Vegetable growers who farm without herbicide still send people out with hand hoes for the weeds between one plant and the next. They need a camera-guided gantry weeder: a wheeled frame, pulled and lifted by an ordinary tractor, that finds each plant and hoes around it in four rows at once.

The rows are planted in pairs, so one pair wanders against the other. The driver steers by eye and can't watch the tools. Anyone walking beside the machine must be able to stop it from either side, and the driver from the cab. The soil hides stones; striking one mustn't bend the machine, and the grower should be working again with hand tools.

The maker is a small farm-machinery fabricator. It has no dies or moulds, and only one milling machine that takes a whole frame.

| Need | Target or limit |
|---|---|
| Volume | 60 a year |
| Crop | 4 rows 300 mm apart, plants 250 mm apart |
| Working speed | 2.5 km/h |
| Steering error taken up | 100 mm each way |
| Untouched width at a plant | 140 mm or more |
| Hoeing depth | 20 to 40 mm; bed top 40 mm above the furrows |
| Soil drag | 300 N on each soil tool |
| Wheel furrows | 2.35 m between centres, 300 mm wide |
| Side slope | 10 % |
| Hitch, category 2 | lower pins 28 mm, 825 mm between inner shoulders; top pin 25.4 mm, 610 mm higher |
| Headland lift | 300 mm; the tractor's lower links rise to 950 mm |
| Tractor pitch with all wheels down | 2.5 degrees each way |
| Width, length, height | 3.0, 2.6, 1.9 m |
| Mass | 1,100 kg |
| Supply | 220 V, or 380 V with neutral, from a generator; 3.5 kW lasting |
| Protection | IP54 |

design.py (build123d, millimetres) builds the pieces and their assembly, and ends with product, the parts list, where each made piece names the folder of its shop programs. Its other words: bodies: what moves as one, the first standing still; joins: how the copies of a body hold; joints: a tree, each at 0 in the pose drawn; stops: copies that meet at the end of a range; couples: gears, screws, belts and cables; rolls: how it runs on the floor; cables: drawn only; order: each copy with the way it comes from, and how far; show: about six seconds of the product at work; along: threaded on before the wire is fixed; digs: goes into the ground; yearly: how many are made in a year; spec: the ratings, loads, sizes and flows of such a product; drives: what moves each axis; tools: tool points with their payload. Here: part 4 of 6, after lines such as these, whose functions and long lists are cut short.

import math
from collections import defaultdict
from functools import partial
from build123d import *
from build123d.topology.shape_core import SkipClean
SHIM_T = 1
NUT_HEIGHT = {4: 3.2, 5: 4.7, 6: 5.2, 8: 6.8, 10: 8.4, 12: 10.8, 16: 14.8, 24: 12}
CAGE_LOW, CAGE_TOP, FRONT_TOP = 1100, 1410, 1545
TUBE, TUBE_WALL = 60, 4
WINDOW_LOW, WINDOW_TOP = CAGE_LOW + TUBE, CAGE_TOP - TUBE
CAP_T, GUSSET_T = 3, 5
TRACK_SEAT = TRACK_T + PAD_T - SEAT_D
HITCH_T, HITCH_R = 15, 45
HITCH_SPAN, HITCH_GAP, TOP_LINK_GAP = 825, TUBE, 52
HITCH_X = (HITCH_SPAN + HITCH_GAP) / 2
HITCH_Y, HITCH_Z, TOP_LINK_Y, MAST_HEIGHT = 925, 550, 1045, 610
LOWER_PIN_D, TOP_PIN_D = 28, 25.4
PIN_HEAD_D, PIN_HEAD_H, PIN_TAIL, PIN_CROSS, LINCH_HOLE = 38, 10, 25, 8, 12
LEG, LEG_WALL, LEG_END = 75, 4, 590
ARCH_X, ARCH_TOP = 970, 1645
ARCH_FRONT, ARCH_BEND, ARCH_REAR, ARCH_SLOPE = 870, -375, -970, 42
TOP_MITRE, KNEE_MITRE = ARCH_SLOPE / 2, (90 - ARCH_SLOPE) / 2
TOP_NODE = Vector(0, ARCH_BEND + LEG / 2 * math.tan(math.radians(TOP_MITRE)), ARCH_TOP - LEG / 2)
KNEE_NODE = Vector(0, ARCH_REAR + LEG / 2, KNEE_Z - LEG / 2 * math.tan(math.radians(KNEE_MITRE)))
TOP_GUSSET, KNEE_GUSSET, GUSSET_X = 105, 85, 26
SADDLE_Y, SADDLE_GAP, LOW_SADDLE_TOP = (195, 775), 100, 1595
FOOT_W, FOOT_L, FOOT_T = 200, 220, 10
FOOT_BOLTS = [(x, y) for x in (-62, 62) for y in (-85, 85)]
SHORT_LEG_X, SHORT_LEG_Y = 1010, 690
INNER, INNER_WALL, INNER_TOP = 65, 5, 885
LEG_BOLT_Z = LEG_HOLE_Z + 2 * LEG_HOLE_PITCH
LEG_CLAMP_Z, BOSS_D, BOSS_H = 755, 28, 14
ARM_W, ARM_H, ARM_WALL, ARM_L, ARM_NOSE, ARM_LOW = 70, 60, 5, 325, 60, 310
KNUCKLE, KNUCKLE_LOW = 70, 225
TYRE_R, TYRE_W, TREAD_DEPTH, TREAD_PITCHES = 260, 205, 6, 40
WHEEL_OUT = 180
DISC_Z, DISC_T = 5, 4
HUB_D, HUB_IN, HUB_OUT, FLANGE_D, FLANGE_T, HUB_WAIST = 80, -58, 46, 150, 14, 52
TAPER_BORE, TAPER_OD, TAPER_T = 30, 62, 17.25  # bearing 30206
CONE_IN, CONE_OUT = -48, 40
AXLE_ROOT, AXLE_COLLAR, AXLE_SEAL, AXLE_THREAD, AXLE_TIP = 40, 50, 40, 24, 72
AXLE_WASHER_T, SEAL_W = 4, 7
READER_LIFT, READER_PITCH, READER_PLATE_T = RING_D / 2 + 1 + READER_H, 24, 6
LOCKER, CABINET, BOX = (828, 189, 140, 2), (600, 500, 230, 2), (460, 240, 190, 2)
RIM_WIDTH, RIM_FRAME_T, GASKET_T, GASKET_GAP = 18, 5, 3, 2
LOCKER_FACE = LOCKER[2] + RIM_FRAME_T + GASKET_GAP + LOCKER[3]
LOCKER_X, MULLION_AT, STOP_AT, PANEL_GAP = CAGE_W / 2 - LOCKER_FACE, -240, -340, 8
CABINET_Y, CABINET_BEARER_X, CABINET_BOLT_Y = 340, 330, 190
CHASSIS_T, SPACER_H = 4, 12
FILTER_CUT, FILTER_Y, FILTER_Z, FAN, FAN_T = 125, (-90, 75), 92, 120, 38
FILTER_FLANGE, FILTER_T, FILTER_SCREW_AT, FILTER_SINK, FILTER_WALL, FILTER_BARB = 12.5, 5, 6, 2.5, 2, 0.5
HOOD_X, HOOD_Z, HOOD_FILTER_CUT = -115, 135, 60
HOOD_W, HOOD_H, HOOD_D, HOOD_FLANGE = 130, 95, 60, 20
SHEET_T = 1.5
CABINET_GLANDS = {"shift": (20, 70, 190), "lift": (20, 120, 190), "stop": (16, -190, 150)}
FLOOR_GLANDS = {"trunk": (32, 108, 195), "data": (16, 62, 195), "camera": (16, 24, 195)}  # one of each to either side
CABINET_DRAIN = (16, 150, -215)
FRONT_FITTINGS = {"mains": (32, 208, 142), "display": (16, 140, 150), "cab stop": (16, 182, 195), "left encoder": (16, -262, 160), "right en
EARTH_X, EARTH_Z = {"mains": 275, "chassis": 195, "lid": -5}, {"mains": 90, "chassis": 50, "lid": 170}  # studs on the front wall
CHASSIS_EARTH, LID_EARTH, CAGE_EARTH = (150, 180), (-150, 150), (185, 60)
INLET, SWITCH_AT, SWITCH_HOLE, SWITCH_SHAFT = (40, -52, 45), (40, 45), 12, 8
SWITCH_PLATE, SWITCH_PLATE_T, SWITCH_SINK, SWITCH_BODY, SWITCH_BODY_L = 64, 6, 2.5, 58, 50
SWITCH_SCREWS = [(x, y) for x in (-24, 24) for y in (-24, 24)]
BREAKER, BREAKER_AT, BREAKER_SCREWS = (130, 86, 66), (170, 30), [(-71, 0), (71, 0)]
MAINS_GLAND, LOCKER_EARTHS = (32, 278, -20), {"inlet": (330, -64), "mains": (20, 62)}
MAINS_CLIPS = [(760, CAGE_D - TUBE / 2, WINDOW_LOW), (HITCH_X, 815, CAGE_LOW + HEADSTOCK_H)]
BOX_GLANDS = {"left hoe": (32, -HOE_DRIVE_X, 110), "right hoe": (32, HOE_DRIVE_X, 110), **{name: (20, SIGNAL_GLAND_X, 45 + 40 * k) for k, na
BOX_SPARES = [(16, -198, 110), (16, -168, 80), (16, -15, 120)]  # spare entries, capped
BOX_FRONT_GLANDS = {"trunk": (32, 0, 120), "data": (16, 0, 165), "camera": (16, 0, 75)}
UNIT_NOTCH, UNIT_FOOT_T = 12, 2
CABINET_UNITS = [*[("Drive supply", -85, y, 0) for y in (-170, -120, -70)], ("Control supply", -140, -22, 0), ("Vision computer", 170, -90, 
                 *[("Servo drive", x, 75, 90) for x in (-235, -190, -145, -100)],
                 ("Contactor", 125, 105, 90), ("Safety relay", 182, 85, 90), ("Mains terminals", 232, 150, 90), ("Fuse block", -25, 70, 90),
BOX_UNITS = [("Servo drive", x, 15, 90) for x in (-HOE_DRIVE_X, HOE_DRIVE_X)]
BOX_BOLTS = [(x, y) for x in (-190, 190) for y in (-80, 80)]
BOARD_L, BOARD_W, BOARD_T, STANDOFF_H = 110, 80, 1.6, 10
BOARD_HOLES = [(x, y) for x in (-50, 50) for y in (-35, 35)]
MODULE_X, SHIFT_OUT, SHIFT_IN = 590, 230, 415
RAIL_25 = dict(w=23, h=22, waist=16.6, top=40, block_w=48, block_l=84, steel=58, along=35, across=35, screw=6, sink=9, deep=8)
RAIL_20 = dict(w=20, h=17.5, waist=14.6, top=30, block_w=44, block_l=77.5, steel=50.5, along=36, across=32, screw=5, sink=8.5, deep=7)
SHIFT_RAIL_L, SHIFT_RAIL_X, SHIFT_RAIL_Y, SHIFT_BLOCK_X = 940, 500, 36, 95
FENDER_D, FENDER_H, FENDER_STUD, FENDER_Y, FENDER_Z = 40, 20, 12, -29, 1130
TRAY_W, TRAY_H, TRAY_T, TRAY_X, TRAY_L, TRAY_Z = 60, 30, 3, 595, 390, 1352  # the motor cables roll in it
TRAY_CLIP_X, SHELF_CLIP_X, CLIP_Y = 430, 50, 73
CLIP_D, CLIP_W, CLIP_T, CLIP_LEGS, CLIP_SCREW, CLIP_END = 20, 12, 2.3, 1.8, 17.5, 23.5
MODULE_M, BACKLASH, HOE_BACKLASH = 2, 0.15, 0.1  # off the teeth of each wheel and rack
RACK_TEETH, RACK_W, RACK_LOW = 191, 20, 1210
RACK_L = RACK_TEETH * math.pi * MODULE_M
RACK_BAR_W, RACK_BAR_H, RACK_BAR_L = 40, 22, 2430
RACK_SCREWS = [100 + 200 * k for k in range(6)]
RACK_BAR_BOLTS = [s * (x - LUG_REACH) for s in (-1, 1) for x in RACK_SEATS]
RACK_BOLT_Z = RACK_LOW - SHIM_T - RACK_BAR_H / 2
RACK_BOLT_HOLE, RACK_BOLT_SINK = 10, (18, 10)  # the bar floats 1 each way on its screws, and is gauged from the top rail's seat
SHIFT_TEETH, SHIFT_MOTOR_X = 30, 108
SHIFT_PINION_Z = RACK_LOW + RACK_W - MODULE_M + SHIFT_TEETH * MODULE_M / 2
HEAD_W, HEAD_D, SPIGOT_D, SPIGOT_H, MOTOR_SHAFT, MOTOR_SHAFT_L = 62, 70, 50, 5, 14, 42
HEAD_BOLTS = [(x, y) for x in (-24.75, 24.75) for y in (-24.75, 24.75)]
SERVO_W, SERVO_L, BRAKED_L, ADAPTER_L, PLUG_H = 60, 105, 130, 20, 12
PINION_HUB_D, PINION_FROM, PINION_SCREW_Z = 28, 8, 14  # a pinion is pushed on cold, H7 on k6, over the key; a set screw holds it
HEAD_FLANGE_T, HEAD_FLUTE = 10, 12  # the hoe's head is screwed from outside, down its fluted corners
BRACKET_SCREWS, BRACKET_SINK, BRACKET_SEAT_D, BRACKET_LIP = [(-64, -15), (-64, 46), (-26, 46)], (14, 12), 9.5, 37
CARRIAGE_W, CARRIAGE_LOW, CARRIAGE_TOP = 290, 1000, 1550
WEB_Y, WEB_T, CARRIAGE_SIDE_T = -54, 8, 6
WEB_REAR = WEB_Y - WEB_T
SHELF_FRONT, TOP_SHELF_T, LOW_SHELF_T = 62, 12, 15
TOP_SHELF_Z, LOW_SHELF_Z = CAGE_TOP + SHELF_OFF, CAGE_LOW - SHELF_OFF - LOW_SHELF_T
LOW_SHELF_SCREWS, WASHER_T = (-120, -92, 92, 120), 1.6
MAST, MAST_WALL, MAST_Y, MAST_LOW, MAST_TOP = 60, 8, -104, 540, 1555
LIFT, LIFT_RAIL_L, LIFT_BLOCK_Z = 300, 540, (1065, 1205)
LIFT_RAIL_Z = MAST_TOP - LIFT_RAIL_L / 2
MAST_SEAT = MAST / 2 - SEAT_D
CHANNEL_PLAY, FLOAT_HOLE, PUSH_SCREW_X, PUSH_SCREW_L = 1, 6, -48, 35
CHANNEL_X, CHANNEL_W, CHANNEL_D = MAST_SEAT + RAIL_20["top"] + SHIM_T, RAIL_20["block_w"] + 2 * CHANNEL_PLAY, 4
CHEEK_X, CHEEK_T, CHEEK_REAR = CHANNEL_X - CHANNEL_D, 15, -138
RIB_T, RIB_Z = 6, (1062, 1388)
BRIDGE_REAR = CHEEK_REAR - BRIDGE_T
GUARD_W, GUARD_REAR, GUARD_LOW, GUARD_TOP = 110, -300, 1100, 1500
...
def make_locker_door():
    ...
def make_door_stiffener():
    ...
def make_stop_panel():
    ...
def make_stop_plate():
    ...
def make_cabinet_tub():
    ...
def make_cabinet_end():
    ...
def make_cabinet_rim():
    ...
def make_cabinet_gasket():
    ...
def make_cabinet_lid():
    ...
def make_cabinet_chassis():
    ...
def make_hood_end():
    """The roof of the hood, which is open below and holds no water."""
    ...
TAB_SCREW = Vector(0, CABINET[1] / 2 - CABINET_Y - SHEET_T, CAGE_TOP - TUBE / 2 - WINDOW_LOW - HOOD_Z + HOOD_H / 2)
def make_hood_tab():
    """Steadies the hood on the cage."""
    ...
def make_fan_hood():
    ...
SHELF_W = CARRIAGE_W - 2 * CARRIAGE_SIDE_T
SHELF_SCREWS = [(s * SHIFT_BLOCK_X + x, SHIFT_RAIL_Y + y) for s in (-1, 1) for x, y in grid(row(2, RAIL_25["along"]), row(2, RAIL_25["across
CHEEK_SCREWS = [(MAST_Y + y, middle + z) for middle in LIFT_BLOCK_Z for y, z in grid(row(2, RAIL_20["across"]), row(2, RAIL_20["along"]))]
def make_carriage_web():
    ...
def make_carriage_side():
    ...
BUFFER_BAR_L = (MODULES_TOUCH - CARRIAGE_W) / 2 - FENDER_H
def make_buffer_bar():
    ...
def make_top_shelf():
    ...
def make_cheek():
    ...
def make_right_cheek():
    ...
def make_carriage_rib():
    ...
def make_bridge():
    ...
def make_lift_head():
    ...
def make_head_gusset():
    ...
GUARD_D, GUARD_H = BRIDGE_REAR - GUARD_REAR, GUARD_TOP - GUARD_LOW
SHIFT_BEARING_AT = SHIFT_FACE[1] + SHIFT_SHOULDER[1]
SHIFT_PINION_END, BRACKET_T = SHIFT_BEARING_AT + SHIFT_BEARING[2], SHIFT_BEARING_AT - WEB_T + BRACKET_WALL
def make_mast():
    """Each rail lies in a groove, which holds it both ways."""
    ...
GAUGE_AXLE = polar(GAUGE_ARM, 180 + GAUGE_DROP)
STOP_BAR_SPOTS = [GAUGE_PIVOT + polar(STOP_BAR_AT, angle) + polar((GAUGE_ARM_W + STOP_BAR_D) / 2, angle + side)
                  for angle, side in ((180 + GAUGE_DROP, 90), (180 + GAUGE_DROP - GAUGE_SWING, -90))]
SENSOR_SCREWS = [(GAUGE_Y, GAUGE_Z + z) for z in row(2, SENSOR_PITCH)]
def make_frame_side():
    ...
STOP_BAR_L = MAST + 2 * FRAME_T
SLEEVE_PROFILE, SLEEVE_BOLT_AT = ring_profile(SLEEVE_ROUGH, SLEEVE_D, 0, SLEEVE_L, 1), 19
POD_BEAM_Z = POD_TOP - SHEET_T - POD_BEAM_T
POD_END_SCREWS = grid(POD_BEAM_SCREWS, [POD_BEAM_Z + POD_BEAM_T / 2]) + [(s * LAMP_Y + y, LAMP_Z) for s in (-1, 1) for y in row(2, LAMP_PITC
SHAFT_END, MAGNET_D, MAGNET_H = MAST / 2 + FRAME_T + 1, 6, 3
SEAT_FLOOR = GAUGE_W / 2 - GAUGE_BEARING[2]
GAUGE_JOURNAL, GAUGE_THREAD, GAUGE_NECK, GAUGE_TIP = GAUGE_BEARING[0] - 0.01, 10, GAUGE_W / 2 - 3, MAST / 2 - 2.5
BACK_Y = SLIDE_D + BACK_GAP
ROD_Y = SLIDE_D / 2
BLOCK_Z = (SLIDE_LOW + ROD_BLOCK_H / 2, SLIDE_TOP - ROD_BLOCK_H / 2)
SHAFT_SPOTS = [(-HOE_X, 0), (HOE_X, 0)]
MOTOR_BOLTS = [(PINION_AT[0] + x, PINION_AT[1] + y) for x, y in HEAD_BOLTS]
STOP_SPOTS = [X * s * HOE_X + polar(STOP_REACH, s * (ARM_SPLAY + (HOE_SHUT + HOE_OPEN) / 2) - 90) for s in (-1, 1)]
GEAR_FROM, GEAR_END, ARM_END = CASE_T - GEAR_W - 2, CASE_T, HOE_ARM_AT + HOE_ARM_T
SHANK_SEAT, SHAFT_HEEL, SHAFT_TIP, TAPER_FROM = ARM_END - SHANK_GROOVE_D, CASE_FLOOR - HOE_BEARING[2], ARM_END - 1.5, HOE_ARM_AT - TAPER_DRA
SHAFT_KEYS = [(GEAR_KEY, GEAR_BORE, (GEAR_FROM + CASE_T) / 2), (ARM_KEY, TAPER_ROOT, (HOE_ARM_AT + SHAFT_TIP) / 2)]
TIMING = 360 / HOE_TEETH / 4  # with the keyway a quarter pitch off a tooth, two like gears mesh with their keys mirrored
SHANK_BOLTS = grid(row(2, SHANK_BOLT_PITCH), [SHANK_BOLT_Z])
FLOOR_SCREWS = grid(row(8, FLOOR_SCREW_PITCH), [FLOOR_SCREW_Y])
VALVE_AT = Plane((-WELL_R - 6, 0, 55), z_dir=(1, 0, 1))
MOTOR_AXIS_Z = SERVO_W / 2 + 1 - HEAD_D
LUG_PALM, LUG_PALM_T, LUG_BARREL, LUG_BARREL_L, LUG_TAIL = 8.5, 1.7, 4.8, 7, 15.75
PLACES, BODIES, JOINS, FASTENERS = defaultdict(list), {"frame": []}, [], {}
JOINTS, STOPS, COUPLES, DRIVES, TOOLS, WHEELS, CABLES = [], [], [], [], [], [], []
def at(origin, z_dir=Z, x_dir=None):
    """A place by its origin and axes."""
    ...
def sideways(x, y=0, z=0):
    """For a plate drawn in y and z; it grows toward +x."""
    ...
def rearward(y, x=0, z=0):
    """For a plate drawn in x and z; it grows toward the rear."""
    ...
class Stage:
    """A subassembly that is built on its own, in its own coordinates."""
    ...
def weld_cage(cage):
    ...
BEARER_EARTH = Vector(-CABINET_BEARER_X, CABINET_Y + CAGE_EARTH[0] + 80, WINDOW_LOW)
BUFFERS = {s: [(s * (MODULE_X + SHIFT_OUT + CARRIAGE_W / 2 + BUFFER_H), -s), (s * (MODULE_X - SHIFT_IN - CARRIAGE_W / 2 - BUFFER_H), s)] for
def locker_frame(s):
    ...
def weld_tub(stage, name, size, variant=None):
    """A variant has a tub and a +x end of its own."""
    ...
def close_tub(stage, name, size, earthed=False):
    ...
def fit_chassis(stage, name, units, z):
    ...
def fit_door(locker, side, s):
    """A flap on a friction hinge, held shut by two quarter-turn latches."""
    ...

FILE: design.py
def fit_switchgear(locker):
    length, _, _, t = LOCKER
    locker.gland("Mains inlet", INLET[0], (length / 2, *INLET[1:]), X, t)
    locker.comes_by(-X * 60, -Y * INLET[1], Z * 150)
    locker.gland("Gland M32", MAINS_GLAND[0], (*MAINS_GLAND[1:], 0), -Z, t)
    for spot in LOCKER_EARTHS.values():
        locker.on_stud("Ring terminal", LUG_PALM_T, (*spot, t), Z, X)
    locker.clinch([(x, y, 0) for x, y in BREAKER_NUTS], -Z, "Switch locker tub-1")
    locker.put("Breaker", Pos(*BREAKER_AT, t))
    locker.screws("Button screw", 4, 8, [(x, y, t + UNIT_FOOT_T) for x, y in BREAKER_NUTS], Z)
    panel = locker.seen_from(sideways(length / 2, *SWITCH_AT))
    panel.put("Main switch body", Pos(0, 0, -t), -Z, 30)
    pair = panel.unit([("Main switch plate", Location(), None), ("Main switch knob", Pos(0, 0, SWITCH_PLATE_T), "main switch")], Z, 80)
    panel.screws("Button screw", 4, 12, [(u, v, SWITCH_PLATE_T - SWITCH_SINK) for u, v in SWITCH_SCREWS], Z)
    panel.joint("main switch", "hinge", "frame", (0, 0, 0), Z, range=[0, 90], holds_by=pair)


def fit_lockers(machine, rims):
    fit_switchgear(machine.seen_from(locker_frame(1)))
    for foot in MAINS_CLIPS:
        machine.on_stud("Cable clip", CLIP_LEGS, foot, Z, Y)
    for side, s in SIDES.items():
        locker, t = machine.seen_from(locker_frame(s)), LOCKER[3]
        locker.gland("Gland M16", 16, (STOP_AT, 0, 0), -Z, t)
        locker.put("Locker gasket", Pos(0, 0, LOCKER[2] + RIM_FRAME_T), glue=[rims[s]])
        fit_door(locker, side, s)
        panel, button = locker.stage(f"stop panel {s}", Pos(STOP_AT, 0, LOCKER_FACE)), Pos(0, 0, SHEET_T)
        panel.put("Stop panel", Pos(PANEL_AT - STOP_AT, 0, -t))
        panel.put("Stop plate", Location(), travel=20)
        panel.screws("Button screw", 3, 6, [(x, y, SHEET_T) for x, y in STOP_PLATE_SCREWS], Z)
        panel.unit([("Stop button body", button, None), ("Stop button head", button, None)])
        panel.put("Stop button nut", Pos(0, 0, -t - 6), -Z)
        panel.put("Stop button contacts", button, -Z)
        locker.fit(panel, Z, 100)
        locker.many("Lid screw", [Pos(PANEL_AT + x, y, LOCKER_FACE) for x, y in PANEL_SCREWS], travel=20)


CABINET_FRAME = Pos(0, CABINET_Y, WINDOW_LOW)
# earth studs on the cabinet: foot, the way it points, the way its wire leaves
WALL_EARTHS = {**{name: (Vector(x, CABINET[1] / 2 - CABINET[3], EARTH_Z[name]), -Y, -X if name == "lid" else Z) for name, x in EARTH_X.items()},
               "cage": (Vector(-CABINET[0] / 2, *CAGE_EARTH), -X, Y)}


def fit_filter(wall, kind, cut, fan=False):
    """All of it goes on from outside."""
    frame, *_ = wall.unit([(piece, Location(), None) for piece in [f"{kind} frame", *["Fan"] * fan]], Z, FAN_T + 5)
    if fan:
        wall.comes_by(Z * 2 * FAN_T, Y * CABINET[2])
    wall.screws("Button screw", 4, 8, [(u, v, FILTER_T - FILTER_SINK) for u, v in filter_screws(cut)], Z)
    wall.put(f"{kind} mat", Pos(0, 0, FILTER_T), travel=20)
    wall.put(f"{kind} cover", Location(), travel=30, snap=[frame])


def fit_cabinet(machine):
    length, width, _, t = CABINET
    shell = Stage("cabinet", CABINET_FRAME)
    walls, ends, _ = weld_tub(shell, "Cabinet", CABINET)
    for name, (foot, out, heading) in WALL_EARTHS.items():
        shell.put("Weld stud", at(foot, out), out, 30, weld=[ends[0] if name == "cage" else walls])
        shell.on_stud("Ring terminal", LUG_PALM_T, foot, out, heading)
    for s in (-1, 1):
        shell.clinch([(s * (length / 2 - t), *spot) for y in FILTER_Y for spot in filter_screws(FILTER_CUT, y, FILTER_Z)], -X * s, ends[s > 0])
        for d, x, y in FLOOR_GLANDS.values():
            shell.gland(f"Flex gland M{d}", d, (s * x, y, 0), -Z, t)
        for d, y, z in CABINET_GLANDS.values():
            shell.gland(f"Gland M{d}", d, (s * length / 2, y, z), X * s, t)
    shell.gland("Drain plug", CABINET_DRAIN[0], (*CABINET_DRAIN[1:], 0), -Z, t)
    for piece, (d, x, z) in zip(("Gland M32", "Display socket", "Cab stop socket", "Gland M16", "Gland M16"), FRONT_FITTINGS.values()):
        shell.gland(piece, d, (x, width / 2, z), Y, t)
    shell.clinch([(x, t - width / 2, z) for x, z in HOOD_NUTS + filter_screws(HOOD_FILTER_CUT, HOOD_X, HOOD_Z)], Y, walls)
    machine.steps += [{"group": shell.name, "steps": shell.steps}, {"put": ["@" + shell.name], "path": [[0, 0, 0.5], [0, 60, 0], [0, 0, 450]]}]
    cabinet = machine.seen_from(CABINET_FRAME)
    fit_filter(cabinet.seen_from(rearward(-width / 2, HOOD_X, HOOD_Z)), "Hood filter", HOOD_FILTER_CUT)
    hood = cabinet.stage("hood", Pos(HOOD_X, -width / 2, HOOD_Z - HOOD_H / 2))
    roof = hood.put("Hood end", Pos(0, 0, HOOD_H), weld=[hood.put("Fan hood", Location())])
    hood.put("Hood tab", Location(), weld=[roof])
    cabinet.fit(hood, -Y, 100)
    cabinet.screws("Cap screw", 4, 6, [(x, -width / 2 - SHEET_T, z) for x, z in HOOD_NUTS], -Y)
    machine.screws("Button screw", 4, 8, [hood.point(*TAB_SCREW)], -Y)
    cabinet.many("Spacer M8", [Pos(x, y, t) for x, y in CABINET_BOLTS], travel=20)
    chassis = fit_chassis(cabinet, "Cabinet chassis", CABINET_UNITS, t + SPACER_H)
    chassis.screws("Cap screw", 5, 14, [(*CHASSIS_EARTH, 0)], -Z)
    chassis.put("Ring terminal", at((*CHASSIS_EARTH, CHASSIS_T), Z, X), travel=20)
    chassis.screws("Lock nut", 5, 0, [(*CHASSIS_EARTH, CHASSIS_T + LUG_PALM_T)], Z)
    cabinet.fit(chassis, Z)
    cabinet.screws("Cap screw", 8, 30, [(x, y, t + SPACER_H + CHASSIS_T) for x, y in CABINET_BOLTS], Z)
    for s, kind in ((1, "Inlet filter"), (-1, "Outlet filter")):
        for y in FILTER_Y:
            fit_filter(cabinet.seen_from(at((s * length / 2, y, FILTER_Z), X * s, Y * s)), kind, FILTER_CUT, fan=s > 0)
    close_tub(cabinet, "Cabinet", CABINET, earthed=True)
    machine.on_stud("Ring terminal", LUG_PALM_T, BEARER_EARTH, Z, Y)


def fit_beam_parts(machine):
    """Racks, cable clips and hitch pins."""
    racks = Stage("racks")
    racks.put("Rack bar", Pos(0, -RACK_BAR_W / 2, RACK_BOLT_Z))
    for s in (-1, 1):
        racks.put("Rack shim", Pos(0, RACK_W / 2 - RACK_BAR_W, RACK_LOW - SHIM_T) * Rot(0, 0, 90 - 90 * s) * Pos(RACK_L / 2, 0, 0))
        machine.on_stud("Cable clip", CLIP_LEGS, (s * TRAY_CLIP_X, CLIP_Y + CLIP_SCREW, TRAY_Z + TRAY_T), Z, Y)
    names = {s: racks.put("Rack", Pos(0, RACK_W / 2 - RACK_BAR_W, RACK_LOW) * Rot(0, 0, 90 - 90 * s)) for s in (-1, 1)}
    racks.screws("Cap screw", 6, 30, [(s * x, RACK_W / 2 - RACK_BAR_W, RACK_BOLT_Z - RACK_BAR_H / 2) for s in (-1, 1) for x in RACK_SCREWS], -Z)
    machine.fit(racks, -Y)
    seat = RACK_BOLT_SINK[1] - RACK_BAR_W
    machine.many("Washer", [rearward(seat, x, RACK_BOLT_Z) for x in RACK_BAR_BOLTS], -Y, 20)
    machine.screws("Cap screw", 8, 45, [(x, seat - WASHER_T, RACK_BOLT_Z) for x in RACK_BAR_BOLTS], -Y)
    pins = [("Lower hitch pin", LOWER_PIN_D, HITCH_GAP, Vector(s * HITCH_X, HITCH_Y, HITCH_Z), -X * s, "frame") for s in (-1, 1)]
    for piece, d, gap, middle, out, body in pins + [("Top link pin", TOP_PIN_D, TOP_LINK_GAP, Vector(0, TOP_LINK_Y, HITCH_Z + MAST_HEIGHT), X, "top link float")]:
        machine.put(piece, at(middle + out * (gap / 2 + HITCH_T), -out, Z), out, body=body)
        cross = at(middle - out * (gap / 2 + HITCH_T + PIN_CROSS) + Z * d / 2, Z, Z.cross(out))
        machine.unit([("Linch pin", cross, body), ("Linch ring", cross, body)], Z, 60)
    return names


def clamp_to_bearer(machine, x, y, foot_top):
    """A second plate and four bolts at 50 N m grip the bearer; the bolts come from the foot's side."""
    out, face = (Z, CAGE_TOP) if foot_top else (-Z, CAGE_LOW)
    far = Z * face - out * (TUBE + FOOT_T)
    machine.put("Clamp plate", at(far + Vector(x, y), out), -out, 40)
    machine.screws("Hex bolt", 16, 110, [Vector(x + u, y + v, face) + out * FOOT_T for u, v in FOOT_BOLTS], out)
    machine.screws("Lock nut", 16, 0, [far + Vector(x + u, y + v) for u, v in FOOT_BOLTS], -out)


def weld_boss(stage, leg, y):
    stage.put("Clamp boss", at((LEG / 2, y, LEG_CLAMP_Z), X), X, weld=[leg])


def fit_legs(machine, side):
    s = SIDES[side]
    short = Stage(f"{side} short leg", Pos(s * SHORT_LEG_X, SHORT_LEG_Y, 0))
    foot = short.put("Clamp plate", Pos(0, 0, CAGE_LOW - FOOT_T))
    weld_boss(short, short.put("Short leg", at((0, 0, CAGE_LOW - FOOT_T), -Z, -Y), -Z, weld=[foot]), 0)
    machine.fit(short, -Z)
    clamp_to_bearer(machine, s * SHORT_LEG_X, SHORT_LEG_Y, False)

    arch = Stage(f"{side} arch", Pos(s * ARCH_X, 0, 0))
    down = (KNEE_NODE - TOP_NODE).normalized()
    top = arch.put("Arch top", at((0, ARCH_FRONT, TOP_NODE.Z), -Y, Z))
    slope = arch.put("Arch slope", at(TOP_NODE, down, down.cross(X)), down, weld=[top])
    leg = arch.put("Arch leg", at(KNEE_NODE, -Z, -Y), -Z, weld=[slope])
    weld_boss(arch, leg, KNEE_NODE.Y)
    arch.put("Arch cap", at((0, ARCH_FRONT, TOP_NODE.Z), Y), Y, weld=[top])
    crook = TOP_NODE + Vector(0, math.tan(math.radians(TOP_MITRE)), -1) * LEG / 2
    hollow = KNEE_NODE + Vector(0, 1, -math.tan(math.radians(KNEE_MITRE))) * LEG / 2
    for x in (GUSSET_X + GUSSET_T, -GUSSET_X):
        arch.put("Top gusset", at(crook + X * x, -X, Y), X * math.copysign(1, x), weld=[top, slope])
        arch.put("Knee gusset", at(hollow + X * x, -X, -down), X * math.copysign(1, x), weld=[slope, leg])
    for piece, y in zip(("Tall saddle", "Low saddle"), SADDLE_Y):
        cradles = [arch.put(piece, rearward(y + (e * (SADDLE_GAP + FOOT_T) + FOOT_T) / 2, 0, CAGE_TOP + FOOT_T), -Z, weld=[top]) for e in (-1, 1)]
        arch.put("Clamp plate", Pos(0, y, CAGE_TOP), -Z, weld=cradles)
    machine.fit(arch, Z)
    for y in SADDLE_Y:
        clamp_to_bearer(machine, s * ARCH_X, y, True)
    fit_wheel(machine, f"{side} front wheel", s, s * SHORT_LEG_X, SHORT_LEG_Y)
    fit_wheel(machine, f"{side} rear wheel", s, s * ARCH_X, KNEE_NODE.Y)


def fit_wheel(machine, name, s, x, y):
    """Both front wheels count the travel; the computer follows the one that rolls."""
    foot, out, front = Stage(name + " leg", Pos(x, y, 0)), X * s, y > 0
    axle = at((s * WHEEL_OUT, 0, TYRE_R), out, Z)
    knuckle = foot.put("Knuckle", axle * Pos(0, 0, -WHEEL_OUT))
    foot.put("Stub axle", axle, out, weld=[knuckle])
    foot.put("Lower arm", at((0, -KNUCKLE / 2, TYRE_R), -Y), -Y, weld=[knuckle])
    if front:
        leg = foot.put("Front inner leg", Pos(0, 0, ARM_LOW), weld=[knuckle])
    else:
        arm = foot.put("Wheel arm", at((0, ARM_NOSE, ARM_LOW + ARM_H / 2), -Y), weld=[knuckle])
        leg = foot.put("Rear inner leg", Pos(0, 0, ARM_LOW + ARM_H), weld=[arm])
        foot.put("Leg gusset", at((GUSSET_T / 2, -INNER / 2, ARM_LOW + ARM_H), -X, -Y), -Y, weld=[arm, leg])
    if front:
        seat = Vector(s * (INNER / 2 + READER_REACH), 0, TYRE_R + READER_LIFT)
        foot.put("Reader plate", at((s * INNER / 2, 0, seat.Z), Z, out), out, weld=[leg])
        foot.put("Encoder reader", Pos(seat), -Z, 20)
        foot.screws("Cap screw", 4, 12, [seat + Vector(0, v, READER_PLATE_T) for v in row(2, READER_PITCH)], Z)
    hub = foot.stage("hub", axle, name)
    barrel = hub.put("Hub", Location())
    for z, way in ((CONE_IN + TAPER_T, -Z), (CONE_OUT - TAPER_T, Z)):
        cup, _ = hub.unit([("Taper bearing cup", at((0, 0, z), way), name), ("Taper bearing cone", at((0, 0, z), way), "frame")], way, 60)
        JOINS.append([cup, barrel, "press"])
    hub.put("Hub seal", Pos(0, 0, HUB_IN), -Z, 30, press=[barrel])
    JOINS.extend([bolt, barrel, "press"] for bolt in hub.many("Wheel stud", [at((u, v, DISC_Z - FLANGE_T), -Z) for u, v in STUD_SPOTS], -Z, 90))
    if front:
        hub.put("Encoder ring", Pos(0, 0, HUB_IN), -Z, 30, glue=[barrel])
    foot.fit(hub, out, 200)
    end = foot.seen_from(axle)
    end.put("Axle washer", Pos(0, 0, CONE_OUT), travel=50)
    for k in range(2):
        end.put("Axle nut", Pos(0, 0, CONE_OUT + AXLE_WASHER_T + k * NUT_HEIGHT[AXLE_THREAD]), travel=50)
    end.put("Hub cap", Location(), travel=60, body=name, press=[barrel])
    machine.fit(foot, -Z, 400)
    machine.screws("Hex bolt", 16, 100, [(x, y - LEG / 2, LEG_BOLT_Z)], -Y)  # a shear pin: its nut is only snug
    machine.screws("Lock nut", 16, 0, [(x, y + LEG / 2, LEG_BOLT_Z)], Y)
    machine.set_bolt(12, 35, (x + INNER / 2, y, LEG_CLAMP_Z), (LEG - INNER) / 2 + BOSS_H, X)
    end = machine.seen_from(end.frame)
    _, tyre, _ = end.unit([("Rim", Location(), name), ("Tyre", Location(), name), ("Valve", VALVE_AT.location, name)], Z, 300)
    end.many("Wheel nut", [Pos(u, v, DISC_Z + DISC_T) for u, v in STUD_SPOTS], Z, 80, name)
    end.joint(name, "hinge", "frame", (0, 0, 0), Z * s)
    WHEELS.append([name, tyre])


def fit_gearmotor(stage, use, place, way, body, turn):
    """Head, motor and output shaft of one bought unit; the shaft's key points along the turned x."""
    motor = place * at((HEAD_W / 2 + ADAPTER_L, 0, MOTOR_AXIS_Z), X, -Z)
    head, _, shaft = stage.unit([(f"{use} gear head", place, None), (f"{use} motor", motor, None), (f"{use} output shaft", turn, body)], way, 100)
    return head, shaft


def fit_pinion(stage, piece, place, body, bearing=None):
    """A bearing is pressed on before the pinion meets its gear head."""
    shaft = stage.seen_from(place, body)
    if bearing:
        bench = shaft.stage("pinion")
        name = bench.put(piece, Location())
        inner, _ = bench.unit([("Shift bearing inner", bearing, None), ("Shift bearing outer", bearing, stage.body)], Z, 20)
        JOINS.append([inner, name, "press"])
        shaft.fit(bench, Z, 60)
    else:
        name = shaft.put(piece, Location(), travel=60)
    shaft.screws("Set screw", 5, 6, [(0, -MOTOR_SHAFT / 2 - 6, PINION_SCREW_Z)], -Y)
    return name


def build_tool(case, s, hand, body):
    """A shank with its stem and its knife."""
    tool, face = case.stage(hand + " tool", Pos(s * HOE_X, 0, 0), body), SHANK_SEAT - JOGGLE * (s < 0)
    tool.put(f"{hand} shank", Pos(0, 0, SHANK_SEAT))
    stem = at((s * SHANK_OUT, 0, face - STEM_D / 2), Y, X)
    tool.put("Knife stem", stem, -Z, 30)
    tool.screws("Hex bolt", 8, 25, [(s * SHANK_OUT, y, face + SHANK_T) for y in STEM_BOLTS], Z)
    knife = tool.put(f"{hand} knife", stem * Pos(-s * STEM_W / 2, 0, KNIFE_Z), -X * s, 50)
    bolts, head, nut = tool.seen_from(stem), -s * (STEM_W / 2 + KNIFE_T), s * STEM_W / 2
    bolts.screws("Hex bolt", 8, 30, [(head, *KNIFE_PIVOT)], -X * s)
    bolts.screws("Lock nut", 8, 0, [(nut, *KNIFE_PIVOT)], X * s)
    bolts.put("Shear bolt", at((head, *SHEAR_AT), -X * s), -X * s, 35)
    bolts.screws("Lock nut", 4, 0, [(nut, *SHEAR_AT)], X * s)
    TOOLS.append({"on": knife, "at": tool.point(s * (SHANK_OUT - KNIFE_L / 2), KNIFE_Z, face), "payload_kg": 0})
    return tool

def build_hoe(unit, name, depth):
    """The gear case with its shafts, motor and tools, built and run on the bench; z points to the rear. Its grease, and the flange sealant under lid and motor, are not drawn"""
    hoe, other, spinner = f"{name} hoe", f"{name} hoe mate", f"{name} hoe pinion"
    case, outside = unit.stage("hoe", rearward(0, 0, HOE_Z), depth), CASE_T + LID_T
    shell = case.put("Gear case", Location())
    JOINS.extend([dowel, shell, "press"] for dowel in case.many("Dowel", [Pos(x, y, CASE_T - 12) for x, y in LID_DOWELS], travel=30))
    JOINS.extend([cup, shell, "press"] for cup in case.many("Hoe bearing outer", [Pos(x, y, SHAFT_HEEL) for x, y in SHAFT_SPOTS], travel=60))
    seat = Pos(*PINION_AT, CASE_FLOOR - PINION_BEARING[2])
    JOINS.append([case.unit([("Pinion bearing outer", seat, None), ("Pinion bearing inner", seat, spinner)], Z, 60)[0], shell, "press"])
    lid = case.stage("lid")
    cover = lid.put("Gear lid", Pos(0, 0, CASE_T))
    gears, sleeves, shafts = [], [], [(s, Pos(s * HOE_X, 0, 0) * Rot(0, 0, s * ARM_SPLAY - 90), body) for s, body in ((-1, hoe), (1, other))]
    key = lambda place, k: place * at((SHAFT_KEYS[k][1] / 2 - SHAFT_KEYS[k][0][3], 0, SHAFT_KEYS[k][2]), X, Z)
    for s, place, body in shafts:
        rotor, rear = case.stage(body.split()[-1] + " shaft", body=body), place * at((0, 0, GEAR_END + HOE_BEARING[2]), -Z)
        shaft = rotor.put("Hoe shaft", place)
        rotor.put("Gear key", key(place, 0), polar(1, s * ARM_SPLAY - 90), 20, press=[shaft])
        gears.append(rotor.put("Hoe gear", place * Rot(0, 0, TIMING), press=[shaft]))
        rotor.put("Hoe bearing inner", place * Pos(0, 0, SHAFT_HEEL), -Z, 30, press=[shaft])
        rotor.put("Hoe bearing inner", rear, Z, 70, press=[shaft])
        case.fit(rotor, Z, 100)
        lid.put("Bearing shim", place * Pos(0, 0, GEAR_END + HOE_BEARING[2]), -Z, 30)
        lid.put("Hoe bearing outer", rear, -Z, 30, press=[cover])
        lid.put("Hoe seal", place * at((0, 0, outside), -Z), Z, 30, press=[cover])
        stop = Pos(STOP_SPOTS[s > 0] + Z * outside)
        sleeves.append(lid.put("Stop sleeve", stop, Z, 40, press=[lid.put("Stop pin", stop * Pos(0, 0, -STOP_PIN_IN), Z, 30, press=[cover])]))
    case.fit(lid, Z, 100)
    case.screws("Cap screw", 6, 40, [(x, y, outside) for x, y in LID_SCREWS], Z)
    # the pinion turns to meet the teeth of the left gear
    past = (PINION_ANGLE + ARM_SPLAY - TIMING) * HOE_TEETH / 360 % 1
    tooth = PINION_ANGLE + 180 + (past + 0.5) * 360 / HOE_PINION_TEETH
    flange = (*PINION_AT, outside)
    turn = at(flange, -Z, polar(1, tooth))
    drive = case.stage("drive")
    head, output = fit_gearmotor(drive, "Hoe", at(flange, -Z, X), Z, spinner, turn)
    pinion = fit_pinion(drive, "Hoe pinion", turn, spinner)
    case.fit(drive, Z, 100)
    case.screws("Cap screw", 5, 20, [(x, y, outside + HEAD_FLANGE_T) for x, y in MOTOR_BOLTS], Z)
    case.steps[-1]["travel"] = HEAD_D + 20
    for (s, place, body), hand, sleeve in zip(shafts, ("Left", "Right"), sleeves):
        hanging = case.seen_from(place * Rot(0, 0, 90), body)
        case.put("Arm key", key(place, 1), polar(1, s * ARM_SPLAY - 90), 8, body)
        arm = case.put("Hoe arm", place * Pos(0, 0, HOE_ARM_AT), body=body)
        hanging.put("Arm washer", Pos(0, 0, ARM_END), travel=20)
        hanging.screws("Cap screw", 10, 25, [(0, 0, ARM_END + ARM_WASHER_T)], Z)
        case.fit(build_tool(case, s, hand, body), Z, 100)
        hanging.put("Shank keeper", Pos(0, SHANK_BOLT_Z, SHANK_SEAT + SHANK_T), travel=30)
        hanging.screws("Cap screw", 8, 35, [(u, v, SHANK_SEAT + SHANK_T + KEEPER_T) for u, v in SHANK_BOLTS], Z)
        ends = sorted(-s * end for end in (HOE_SHUT - HOE_OVERRUN, HOE_OPEN + HOE_OVERRUN))
        hanging.joint(body, "hinge", depth, (0, 0, CASE_T), -Z, range=ends)
        STOPS.extend({"joint": body, "at": end, "between": [arm, sleeve]} for end in ends)
    case.joint(spinner, "hinge", depth, flange, -Z)
    COUPLES.extend([{"follows": other, "drive": hoe, "ratio": -1, "between": gears[::-1]},
                    {"follows": spinner, "drive": hoe, "ratio": -HOE_TEETH / HOE_PINION_TEETH, "between": [pinion, gears[0]]}])
    DRIVES.append({"joint": hoe, "by": [head, output], "rated": 89, "peak": 150, "speed": 230, "brake": False})  # 1.27 N m x 32 x 44 / 18 x 0.9; the drive limits the peak
    return case


def fit_row(module, side):
    s, name = SIDES[side], f"{module.name.split()[0]} module {side}"
    depth, spindle = f"{name} depth", f"{name} handwheel"
    x, y = ROWS[side]
    unit = Stage(name + " row", module.frame * Pos(x, y, 0), module.body)
    piece, middle = "Long row arm" if s < 0 else "Short row arm", -s * ROW_ARM_IN
    arms = [unit.put(piece, sideways(middle - ROW_ARM_GAP / 2 - ROW_ARM_T, -y))]
    sleeves = [unit.put("Row sleeve", at((middle, v - y, ROW_SLEEVE_Z), X, Z), X, weld=arms) for v in CROSS_Y]
    arms.append(unit.put(piece, sideways(middle + ROW_ARM_GAP / 2, -y), X, weld=sleeves))
    unit.put("Back plate", rearward(BACK_Y + BACK_T, 0, (SLIDE_LOW + SLIDE_TOP) / 2), -Y, weld=arms)

    slide = unit.stage("slide", Pos(0, ROD_Y, 0))
    slider = slide.put("Slider", Pos(0, 0, SLIDER_LOW), body=depth)
    for z, way in ((SLIDER_LOW, -Z), (SLIDER_LOW + SLIDER_H - GUIDE_BUSH_L, Z)):
        JOINS.extend([bush, slider, "press"] for bush in slide.many("Guide bush", [Pos(u, 0, z) for u in (-GUIDE_X, GUIDE_X)], way, 40, depth))
    seat = SLIDER_LOW + SLIDER_H - NUT_RECESS_H
    nut, screw = slide.unit([("Lead nut", Pos(0, 0, seat), depth), ("Lead screw", Pos(0, 0, SLIDE_LOW), spindle)], Z, 260)
    slide.screws("Cap screw", 5, 20, [(u, 0, seat + NUT_FLANGE_T) for u in (-NUT_SCREW_X, NUT_SCREW_X)], Z, depth)
    slide.many("Guide rod", [Pos(u, 0, SLIDE_LOW) for u in (-GUIDE_X, GUIDE_X)], Z, 260)
    blocks = []
    for z, way in zip(BLOCK_Z, (-Z, Z)):
        end = slide.stage(f"block {len(blocks)}", Pos(0, 0, z))
        blocks.append(end.put("Rod block", Location()))
        end.put("Spindle bush", at(-way * ROD_BLOCK_H / 2, way), -way, 30, press=blocks[-1:])
        slide.fit(end, way, 150)
        for e in (-1, 1):
            slide.screws("Set screw", 6, 12, [(e * (GUIDE_X + GUIDE_D / 2 + 12), 0, z)], X * e)
    slide.screws("Set screw", 5, 6, [(0, BACK_GAP - SLIDE_D / 2, BLOCK_Z[0] + LOCK_Z)], -Y)  # plugs the oil hole, flush for the gear case to pass
    slide.put("Depth counter", Pos(0, 0, SLIDE_TOP))
    slide.screws("Cap screw", 4, 40, [(*COUNTER_SCREW, SLIDE_TOP + COUNTER[2])], Z)
    slide.put("Handwheel", Pos(0, 0, SPINDLE_TOP - 20), body=spindle, travel=40)
    slide.screws("Set screw", 5, 6, [(JOURNAL_D / 2 + 6, 0, SPINDLE_TOP - 12)], X, spindle)
    slide.fit(build_hoe(unit, name, depth), -Y)
    slide.screws("Cap screw", 8, 50, [(u, SLIDE_D / 2 - CASE_BOLT_SINK, HOE_Z + z) for u, z in CASE_BOLTS], Y, depth)
    unit.fit(slide, -Y)
    unit.screws("Cap screw", 8, 25, [(u, BACK_Y + BACK_T, z) for u, z in grid(BLOCK_SCREWS, BLOCK_Z)], Y)
    unit.put("Lock screw", at((0, ROD_Y + JOURNAL_D / 2 + LOCK_SCREW_L, BLOCK_Z[1] + LOCK_Z), Y), Y, 40)
    unit.joint(depth, "slide", module.body, (0, ROD_Y, SLIDER_LOW), Z, range=[-DEPTH_DOWN, DEPTH_UP])
    turns = 360 / SPINDLE_LEAD
    unit.joint(spindle, "hinge", module.body, (0, ROD_Y, SPINDLE_TOP), Z, range=[-DEPTH_UP * turns, DEPTH_DOWN * turns], holds_by=[nut, screw])  # self-locking; the lock screw keeps it from creeping
    COUPLES.append({"follows": depth, "drive": spindle, "ratio": -1 / turns, "between": [nut, screw], "unit": True})
    STOPS.extend({"joint": depth, "at": end, "between": [slider, block]} for end, block in zip((-DEPTH_DOWN, DEPTH_UP), blocks))

    unit.body = depth
    seat = Vector(CASE_CLIP_X + CLIP_SCREW, -CASE_T / 2, HOE_Z + CASE_UP + CASE_H / 2)
    unit.put("Cable clip", at(seat, Z, X), travel=40)
    unit.screws("Cap screw", 5, 10, [seat + Z * CLIP_LEGS], Z)
    cover = unit.stage("cover")
    shell = cover.put("Tool cover", Location())
    cover.clinch([(u, v, COVER_LOW + SHEET_T) for u, v in FLOOR_SCREWS], Z, shell)
    JOINS.extend([stay, shell, "weld"] for stay in cover.many("Cover stay", [sideways(0, *spot) for spot in COVER_STAYS], Y))
    for e in (-1, 1):
        cover.put("Cover side", sideways(e * (CASE_W + SHEET_T) / 2 - SHEET_T / 2), X * e, 30)
        cover.screws("Button screw", 5, 10, [(e * (CASE_W / 2 + SHEET_T), *spot) for spot in COVER_STAYS], X * e)
    cover.put("Cover floor", Pos(0, COVER_REAR + COVER_FLOOR_D / 2, COVER_LOW - SHEET_T), -Z, 20)
    cover.screws("Button screw", 4, 8, [(u, v, COVER_LOW - SHEET_T) for u, v in FLOOR_SCREWS], -Z)
    unit.fit(cover, -Y)
    for e in (-1, 1):
        unit.screws("Button screw", 5, 10, [(e * (CASE_W / 2 + SHEET_T), COVER_SCREW_Y, z) for z in COVER_SCREW_Z], X * e)
    module.fit(unit, X * s, 300)
    for u in row(2, ROW_BOLT_PITCH):
        grip_tubes(module, x + middle + u, Z, ROW_BOLT_L, "Long nut M10")


def grip_tubes(module, x, out, length, nut=None):
    for y in CROSS_Y:
        module.set_bolt(10, length, Vector(x, y, CROSS_Z + CROSS_RISE) + out * CROSS_D / 2, (SLEEVE_D - CROSS_D) / 2 + CROSS_RISE, out, nut)


def fit_gauge(module, side, sides, bars):
    arm_body, wheel_body = f"{side} gauge arm", f"{side} gauge wheel"
    pivot = Vector(0, GAUGE_Y, GAUGE_Z)
    for s, plate_name in zip((-1, 1), sides):
        module.put("Gauge bush", at(pivot + X * s * MAST / 2, X * s), -X * s, 20, press=[plate_name])
    gauge = module.stage("gauge", Pos(pivot), arm_body)
    arm = gauge.put("Gauge arm", sideways(GAUGE_ARM_X))
    gauge.put("Gauge hub", at((GAUGE_HUB_X, 0, 0), X, Y), X, weld=[arm])
    axle = Vector(0, GAUGE_AXLE.X, GAUGE_AXLE.Y)
    wheel = gauge.stage("wheel", at(axle, X), wheel_body)
    disc = wheel.put("Gauge wheel", Location())
    for s in (-1, 1):
        place = at((0, 0, s * SEAT_FLOOR), Z * s)
        outer, _ = wheel.unit([("Gauge bearing outer", place, None), ("Gauge bearing inner", place, arm_body)], Z * s, 30)
        JOINS.append([outer, disc, "press"])
        if s < 0:
            wheel.put("Gauge spacer", Pos(0, 0, -SEAT_FLOOR), travel=30, body=arm_body)
    gauge.put("Gauge axle", at(axle, X), X, 30, weld=[arm])
    gauge.fit(wheel, X, 60)
    gauge.screws("Lock nut", GAUGE_THREAD, 0, [axle + X * GAUGE_W / 2], X)
    gauge.put("Scraper", Pos(axle - Z * SCRAPER_T / 2), -Y, 60)
    gauge.screws("Button screw", 5, 12, [axle + (GAUGE_ARM_X, u, 0) for u in SCRAPER_SCREWS], -X)
    module.fit(gauge, Y.rotate(Axis.X, 180 + GAUGE_DROP - GAUGE_SWING / 2), 250)
    shaft = module.put("Gauge shaft", at(pivot, -X), -X, body=arm_body)
    module.screws("Set screw", 6, 6, [pivot + (GAUGE_HUB_X, GAUGE_SHAFT / 2 + 5.98, 0)], Y, arm_body)
    module.put("Sensor magnet", at(pivot - X * (SHAFT_END - MAGNET_H), -X), -X, 20, arm_body, glue=[shaft])
    face = -MAST / 2 - FRAME_T
    module.put("Angle sensor", at(pivot + X * face, -X, Z), -X, 40)
    module.screws("Cap screw", 4, 12, [(face - 4, y, z) for y, z in SENSOR_SCREWS], -X)
    module.joint(arm_body, "hinge", module.body, pivot, -X, range=[0, GAUGE_SWING], holds_by="load")  # the soil lifts it
    module.joint(wheel_body, "hinge", arm_body, pivot + axle, X)
    STOPS.extend({"joint": arm_body, "at": end, "between": [arm, bar]} for end, bar in zip((0, GAUGE_SWING), bars))


def fit_pod(module, side, slotted):
    tilt = f"{side} pod tilt"
    pod = module.stage("pod", Pos(0, POD_Y, 0), tilt)
    pod.put("Pod beam", Pos(0, 0, POD_BEAM_Z))
    pod.put("Camera", Pos(0, 0, POD_BEAM_Z), -Z)
    pod.screws("Cap screw", 4, 14, [(x, 0, POD_BEAM_Z + POD_BEAM_T - 5) for x in CAMERA_SCREWS], Z)
    hood = pod.stage("hood")
    hood.put("Pod hood", Pos(0, 0, POD_TOP))
    for x in (-POD_GLAND_X, POD_GLAND_X):
        hood.gland("Gland M16", 16, (x, -POD_W / 2, POD_GLAND_Z), -Y, SHEET_T)
    pod.fit(hood, X, POD_L + 20)
    pod.put("Pod tongue", Pos(0, 0, POD_TOP))
    pod.screws("Cap screw", 6, 25, [(0, y, POD_BEAM_Z) for y in TONGUE_SCREWS], -Z)
    for s in (-1, 1):
        pod.put("Pod end", sideways(s * (POD_L + POD_END_T) / 2 - POD_END_T / 2), X * s)
        if s < 0:
            pod.many("Lamp bar", [Pos(0, e * LAMP_Y, LAMP_Z) for e in (-1, 1)], -Z)
        pod.screws("Cap screw", 5, 20, [(s * (POD_L / 2 + POD_END_T), y, z) for y, z in POD_END_SCREWS], X * s)
    module.fit(pod, -Z)
    face = MAST / 2 + FRAME_T  # the pivot's nut is only snug; the knob draws the tongue against the slotted side
    module.screws("Hex bolt", 10, 90, [(face, POD_BOLT_Y, POD_BOLT_Z)], X)
    module.screws("Lock nut", 10, 0, [(-face, POD_BOLT_Y, POD_BOLT_Z)], -X)
    knob = module.put("Pod knob", at((-face, POD_KNOB_Y, POD_BOLT_Z), -X), -X, 50, tilt)
    module.joint(tilt, "hinge", module.body, (0, POD_BOLT_Y, POD_BOLT_Z), X, range=[0, POD_TILT], holds_by=[knob, slotted])
    STOPS.extend({"joint": tilt, "at": end, "between": [knob, slotted]} for end in (0, POD_TILT))


BOX_FRAME = Pos(0, BOX_Y, FRAME_TOP + DECK_T)
BOX_FLOOR = BOX[3] + SPACER_H + CHASSIS_T


def fit_box(module):
    _, width, _, t = BOX
    box = module.stage("box", BOX_FRAME)
    weld_tub(box, "Box", BOX)
    box.many("Spacer M6", [Pos(x, y, t) for x, y in BOX_BOLTS], travel=20)
    chassis = fit_chassis(box, "Box chassis", BOX_UNITS, t + SPACER_H)
    chassis.many("Standoff", [Pos(x, y, CHASSIS_T) for x, y in BOARD_HOLES], travel=20)
    chassis.screws("Cap screw", 3, 8, [(x, y, 0) for x, y in BOARD_HOLES], -Z)
    chassis.put("Module board", Pos(0, 0, CHASSIS_T + STANDOFF_H))
    chassis.screws("Cap screw", 3, 6, [(x, y, CHASSIS_T + STANDOFF_H + BOARD_T) for x, y in BOARD_HOLES], Z)
    box.fit(chassis, Z, 220)
    for d, x, z in BOX_GLANDS.values():
        box.gland(f"{'Gland' if d == 32 else 'Yellow gland'} M{d}", d, (x, -width / 2, z), -Y, t)
    for d, x, z in BOX_SPARES:
        box.gland("Capped entry", d, (x, -width / 2, z), -Y, t)
    for d, x, z in BOX_FRONT_GLANDS.values():
        box.gland(f"Flex gland M{d}", d, (x, width / 2, z), Y, t)
    module.fit(box, Z, 250)
    box = module.seen_from(BOX_FRAME)
    box.screws("Cap screw", 6, 25, [(x, y, BOX_FLOOR) for x, y in BOX_BOLTS], Z)
    close_tub(box, "Box", BOX)


def build_lifting_frame(carriage, side):
    module = carriage.stage("lifting frame", body=f"{side} lift")
    mast = module.put("Mast", Pos(0, MAST_Y, MAST_LOW))
    module.put("Post cap", Pos(0, MAST_Y, MAST_TOP), weld=[mast])
    sides = [module.put("Frame side", sideways(s * (MAST + FRAME_T) / 2 - FRAME_T / 2), X * s, weld=[mast]) for s in (-1, 1)]
    bars = [module.put("Stop bar", at((-STOP_BAR_L / 2, p.X, p.Y), X), -X, weld=sides) for p in STOP_BAR_SPOTS]
    module.put("Deck", Pos(0, BOX_Y, FRAME_TOP), weld=sides)
    for s, side_plate in zip((-1, 1), sides):
        module.put("Rod lug", sideways(s * (EYE_W + 2 * EYE_FLOAT + ROD_LUG_T) / 2 - ROD_LUG_T / 2, CYLINDER_Y, EYE_Z), -Y, weld=[mast])
        for y in CROSS_Y:
            module.put("Tube sleeve", at((s * STOP_BAR_L / 2, y, CROSS_Z), X * s, -Z), X * s, weld=[side_plate])
    module.many("Cross tube", [at((CROSS_X, y, CROSS_Z + CROSS_RISE), X) for y in CROSS_Y], X, CROSS_L)
    for x in row(2, STOP_BAR_L + 2 * SLEEVE_BOLT_AT):
        grip_tubes(module, x, -Z, 25)
    for s in (-1, 1):
        face = lambda z: at((s * MAST_SEAT, MAST_Y, z), X * s, Z)
        module.put("Lift rail", face(LIFT_RAIL_Z), X * s, 60)
        module.screws("Cap screw", 5, 16, [(s * (MAST_SEAT + RAIL_20["h"] - RAIL_20["sink"]), MAST_Y, LIFT_RAIL_Z + z) for z in rail_holes(LIFT_RAIL_L)], X * s)
        for z in LIFT_BLOCK_Z:
            module.put("Lift block", face(z), Z, LIFT_RAIL_L + 20, carriage.body)
    fit_gauge(module, side, sides, bars)
    fit_pod(module, side, sides[0])
    fit_box(module)
    for hand in ROWS:
        fit_row(module, hand)
    return module


def weld_carriage(carriage, clip):
    web = carriage.put("Carriage web", rearward(WEB_Y))
    top = carriage.put("Top shelf", Pos(0, 0, TOP_SHELF_Z), Y, weld=[web])
    carriage.put("Weld stud", Pos(clip), weld=[top])
    sides, cheeks = {}, []
    for s in (-1, 1):
        sides[s] = carriage.put("Carriage side", sideways(s * (SHELF_W + CARRIAGE_SIDE_T) / 2 - CARRIAGE_SIDE_T / 2), X * s, weld=[web, top])
        cheeks.append(carriage.put("Cheek" if s < 0 else "Right cheek", sideways(s * (CHEEK_X + CHEEK_T / 2) - CHEEK_T / 2), -Y, weld=[web]))
        for z in RIB_Z:
            carriage.put("Carriage rib", at((s * (CHEEK_X + CHEEK_T), WEB_REAR, z + RIB_T * (s > 0)), -Z * s, X * s), -Y, weld=[web, cheeks[-1]])
    bridge = carriage.put("Bridge", rearward(CHEEK_REAR), -Y, weld=cheeks)
    head = carriage.put("Lift head", Pos(0, BRIDGE_REAR - LIFT_HEAD_L / 2, CYLINDER_TOP), -Y, weld=[bridge])
    for s in (-1, 1):
        carriage.put("Head gusset", at((s * (LIFT_HEAD_W / 2 - 8) + GUSSET_T / 2, BRIDGE_REAR, CYLINDER_TOP + LIFT_HEAD_T), -X, -Y), -Y, weld=[bridge, head])
    return sides


def fit_module(machine, side, rack):
    s, shift, lift, spinner = SIDES[side], f"{side} shift", f"{side} lift", f"{side} shift pinion"
    x = s * MODULE_X
    stands = (x - SHIFT_BLOCK_X, x + SHIFT_BLOCK_X)
    for z, out in ((CAGE_TOP + TRACK_SEAT, Z), (CAGE_LOW - TRACK_SEAT, -Z)):
        _, *blocks = machine.unit([("Shift rail", at((s * SHIFT_RAIL_X, SHIFT_RAIL_Y, z), out), None), *[("Shift block", at((u, SHIFT_RAIL_Y, z), out), shift) for u in stands]], out, 80)
        heads = [Vector(s * SHIFT_RAIL_X + u, SHIFT_RAIL_Y, z) + out * (RAIL_25["h"] - RAIL_25["sink"]) for u in rail_holes(SHIFT_RAIL_L)]
        covered = [head for head in heads if any(abs(head.X - u) < RAIL_25["block_l"] / 2 + 8 for u in stands)]
        machine.screws("Cap screw", 6, 20, [head for head in heads if head not in covered], out)
        machine.screws("Cap screw", 6, 20, covered, out)
        machine.steps[-1]["aside"] = {block: [SHIFT_BLOCK_X, 0, 0] for block in blocks}
    buffers = [machine.put("Buffer", at((u, SHIFT_RAIL_Y, CAGE_TOP + BUFFER_Z), X * way), X * way, 40) for u, way in BUFFERS[s]]
    carriage = Stage(f"{side} carriage", Pos(x, 0, 0), shift)
    clip = Vector(-s * SHELF_CLIP_X, CLIP_Y - CLIP_SCREW, TOP_SHELF_Z + TOP_SHELF_T)
    sides = weld_carriage(carriage, clip)
    fender = at((-s * CARRIAGE_W / 2, FENDER_Y, FENDER_Z), -X * s)
    carriage.put("Buffer bar", fender, -X * s, weld=[sides[-s]])
    carriage.put("Module buffer", fender * Pos(0, 0, BUFFER_BAR_L), -X * s, 30)
    carriage.fit(build_lifting_frame(carriage, side), -Z, 600)
    for e in (-1, 1):
        carriage.put("Lift shim", sideways(e * (CHANNEL_X - SHIM_T / 2) - SHIM_T / 2, MAST_Y, sum(LIFT_BLOCK_Z) / 2), Z, 500)
        carriage.screws("Cap screw", 5, 18, [(e * (CHEEK_X + CHEEK_T), y, z) for y, z in CHEEK_SCREWS], X * e)
    carriage.screws("Set screw", 8, PUSH_SCREW_L, [(PUSH_SCREW_X, MAST_Y + RAIL_20["block_w"] / 2 + PUSH_SCREW_L, z) for z in LIFT_BLOCK_Z], Y)
    carriage.screws("Nut", 8, 0, [(PUSH_SCREW_X, WEB_Y, z) for z in LIFT_BLOCK_Z], Y)
    barrel, rod = carriage.unit([("Lift cylinder", Pos(0, CYLINDER_Y, CYLINDER_TOP), None), ("Lift rod", Pos(0, CYLINDER_Y, EYE_Z), lift)], -Y, 60)
    carriage.screws("Cap screw", 8, 25, [(u, CYLINDER_Y + v, CYLINDER_TOP + LIFT_HEAD_T) for u, v in CYLINDER_BOLTS], Z)
    face = EYE_W / 2 + EYE_FLOAT + ROD_LUG_T  # the eye's pin: its nut is only snug
    carriage.screws("Hex bolt", 16, 65, [(-face, CYLINDER_Y, EYE_Z)], -X, lift)
    carriage.screws("Lock nut", 16, 0, [(face, CYLINDER_Y, EYE_Z)], X, lift)
    guard = carriage.stage("guard", Pos(0, BRIDGE_REAR, GUARD_LOW + GUARD_H / 2))
    back = guard.put("Guard back", Location())
    for e in (-1, 1):
        guard.put("Guard side", Rot(0, 90 - 90 * e, 0), X * e, weld=[back])
    carriage.fit(guard, -Y, 200)
    carriage.screws("Button screw", 5, 8, [(u, BRIDGE_REAR - SHEET_T, z) for u, z in GUARD_SCREWS], -Y)
    # the pinion turns to put a tooth in the nearest gap of the rack
    pitch, flange = math.pi * MODULE_M, (SHIFT_MOTOR_X, WEB_REAR, SHIFT_PINION_Z)
    tooth = (round((x + SHIFT_MOTOR_X) / pitch) * pitch - x - SHIFT_MOTOR_X) / (SHIFT_TEETH * MODULE_M / 2)
    key = tooth - 2 * math.pi * (SHIFT_TEETH // 4) / SHIFT_TEETH  # to the side, so that the set screw points down
    turn = at(flange, Y, (math.sin(key), 0, -math.cos(key)))
    head, output = fit_gearmotor(carriage, "Shift", at(flange, Y, -Z), -Y, spinner, turn)
    carriage.screws("Cap screw", 5, 16, [(SHIFT_MOTOR_X + u, WEB_Y, SHIFT_PINION_Z + v) for u, v in HEAD_BOLTS], Y)
    pinion_name = fit_pinion(carriage, "Shift pinion", turn, spinner, Pos(0, 0, SHIFT_BEARING_AT))
    carriage.put("Pinion bracket", rearward(WEB_Y + BRACKET_T, SHIFT_MOTOR_X, SHIFT_PINION_Z), Y, 60)
    carriage.screws("Cap screw", 8, 45, [(SHIFT_MOTOR_X + u, WEB_Y + BRACKET_T - BRACKET_SINK[1], SHIFT_PINION_Z + v) for u, v in BRACKET_SCREWS], Y)
    carriage.put("Low shelf", Pos(0, 0, LOW_SHELF_Z), Y, 30)
    carriage.many("Washer", [rearward(WEB_REAR, u, LOW_SHELF_Z + LOW_SHELF_T / 2) for u in LOW_SHELF_SCREWS], -Y, 20)
    carriage.screws("Cap screw", 8, 25, [(u, WEB_REAR - WASHER_T, LOW_SHELF_Z + LOW_SHELF_T / 2) for u in LOW_SHELF_SCREWS], -Y)
    machine.fit(carriage, -Y, 750)
    carriage = machine.seen_from(carriage.frame, shift)
    carriage.screws("Cap screw", 6, 16, [(u, v, TOP_SHELF_Z + TOP_SHELF_T) for u, v in SHELF_SCREWS], Z)
    carriage.screws("Cap screw", 6, 20, [(u, v, LOW_SHELF_Z) for u, v in SHELF_SCREWS], -Z)
    carriage.on_stud("Cable clip", CLIP_LEGS, clip, Z, -Y)

    ends = (s * SHIFT_OUT, -s * SHIFT_IN)
    carriage.joint(shift, "slide", "frame", (0, SHIFT_RAIL_Y, TOP_SHELF_Z), X, range=sorted(ends))  # either reaches the middle once the other has made way; their buffers keep them apart
    carriage.joint(spinner, "hinge", shift, flange, Y)
    carriage.joint(lift, "slide", shift, (0, MAST_Y, LIFT_BLOCK_Z[0]), Z, range=[-LIFT, 0])
    STOPS.extend({"joint": shift, "at": end, "between": [sides[math.copysign(1, end)], buffer]} for end, buffer in zip(ends, buffers))
    STOPS.extend({"joint": lift, "at": end, "between": [rod, barrel]} for end in (-LIFT, 0))
    COUPLES.append({"follows": spinner, "drive": shift, "ratio": 360 / (SHIFT_TEETH * pitch), "between": [pinion_name, rack]})
    DRIVES.extend([{"joint": shift, "by": [head, output], "rated": 1200, "peak": 2000, "speed": 290, "brake": True},  # 1.27 N m x 32 x 0.9 on a 30 mm radius; the drive limits the peak
                   {"joint": lift, "by": [barrel, rod], "rated": 2250, "peak": 5000, "speed": 150, "brake": True}])  # 1.27 N m x 5 / 3 x 0.85 on a 5 mm lead; the drive limits the peak


def build_machine():
    machine = Stage("weeder")
    fit_lockers(machine, weld_cage(machine))
    fit_cabinet(machine)
    racks = fit_beam_parts(machine)
    for side, s in SIDES.items():
        fit_module(machine, side, racks[s])
    for side in SIDES:
        fit_legs(machine, side)
    return machine


def copies(name, piece):
    return [place * piece for place in PLACES[name]]


weeder = build_machine()

if __name__ == "__main__":
    assembly = Compound(children=[
        *copies("Long tube", make_long_tube()),  # Long tube
        *copies("Window post", make_window_post()),  # Window post
        *copies("Cabinet bearer", make_cabinet_bearer()),  # Cabinet bearer
        *copies("Hitch bearer", make_hitch_bearer()),  # Hitch bearer
        *copies("Hitch beam", make_hitch_beam()),  # Hitch beam
        *copies("Bearer cap", make_bearer_cap()),  # Bearer cap
        *copies("Hitch upright", make_hitch_upright()),  # Hitch upright
        *copies("Hitch strut", make_hitch_strut()),  # Hitch strut
        *copies("Hitch tie", make_hitch_tie()),  # Hitch tie
        *copies("Tapped lug", make_tapped_lug()),  # Tapped lug
        *copies("Leg bearer", make_leg_bearer()),  # Leg bearer
        *copies("Rear post", make_rear_post()),  # Rear post
        *copies("Front post", make_front_post()),  # Front post
        *copies("Side tube", make_side_tube()),  # Side tube
        *copies("Left hinge tube", make_left_hinge_tube()),  # Left hinge tube
        *copies("Right hinge tube", make_right_hinge_tube()),  # Right hinge tube
        *copies("Top rear tube", make_top_rear_tube()),  # Top rear tube
        *copies("Post cap", make_post_cap()),  # Post cap
        *copies("Corner gusset", make_corner_gusset()),  # Corner gusset
        *copies("Cable tray", make_cable_tray()),  # Cable tray
        *copies("Locker tub", make_locker_tub()),  # Locker tub
        *copies("Locker end", make_locker_end()),  # Locker end

        *copies("Switch locker tub", make_switch_locker_tub()),  # Switch locker tub
        *copies("Switch locker end", make_switch_locker_end()),  # Switch locker end
        *copies("Locker rim", make_locker_rim()),  # Locker rim
        *copies("Track", make_track()),  # Track
        *copies("Track end", make_track_end()),  # Track end
        *copies("Rail pad", make_rail_pad()),  # Rail pad
        *copies("Stop lug", make_stop_lug()),  # Stop lug
        *copies("Lower hitch plate", make_lower_hitch_plate()),  # Lower hitch plate
        *copies("Top link plate", make_top_link_plate()),  # Top link plate
        *copies("Locker gasket", make_locker_gasket()),  # Locker gasket
        *copies("Stop panel", make_stop_panel()),  # Stop panel
        *copies("Stop plate", make_stop_plate()),  # Stop plate
        *copies("Locker door", make_locker_door()),  # Locker door
        *copies("Door stiffener", make_door_stiffener()),  # Door stiffener
        *copies("Cabinet tub", make_cabinet_tub()),  # Cabinet tub
        *copies("Cabinet end", make_cabinet_end()),  # Cabinet end
        *copies("Cabinet rim", make_cabinet_rim()),  # Cabinet rim
        *copies("Fan hood", make_fan_hood()),  # Fan hood
        *copies("Hood end", make_hood_end()),  # Hood end
        *copies("Hood tab", make_hood_tab()),  # Hood tab
        *copies("Cabinet chassis", make_cabinet_chassis()),  # Cabinet chassis
        *copies("Cabinet gasket", make_cabinet_gasket()),  # Cabinet gasket
        *copies("Cabinet lid", make_cabinet_lid()),  # Cabinet lid
        *copies("Rack bar", make_rack_bar()),  # Rack bar
        *copies("Rack shim", make_rack_shim()),  # Rack shim
        *copies("Rack", make_rack()),  # Rack
        *copies("Lower hitch pin", make_lower_hitch_pin()),  # Lower hitch pin
        *copies("Top link pin", make_top_link_pin()),  # Top link pin
        *copies("Carriage web", make_carriage_web()),  # Carriage web
        *copies("Top shelf", make_top_shelf()),  # Top shelf
        *copies("Carriage side", make_carriage_side()),  # Carriage side
        *copies("Cheek", make_cheek()),  # Cheek
        *copies("Right cheek", make_right_cheek()),  # Right cheek
        *copies("Buffer bar", make_buffer_bar()),  # Buffer bar
        *copies("Carriage rib", make_carriage_rib()),  # Carriage rib
        *copies("Bridge", make_bridge()),  # Bridge
        *copies("Lift head", make_lift_head()),  # Lift head
        *copies("Head gusset", make_head_gusset()),  # Head gusset
        *copies("Mast", make_mast()),  # Mast
        *copies("Frame side", make_frame_side()),  # Frame side
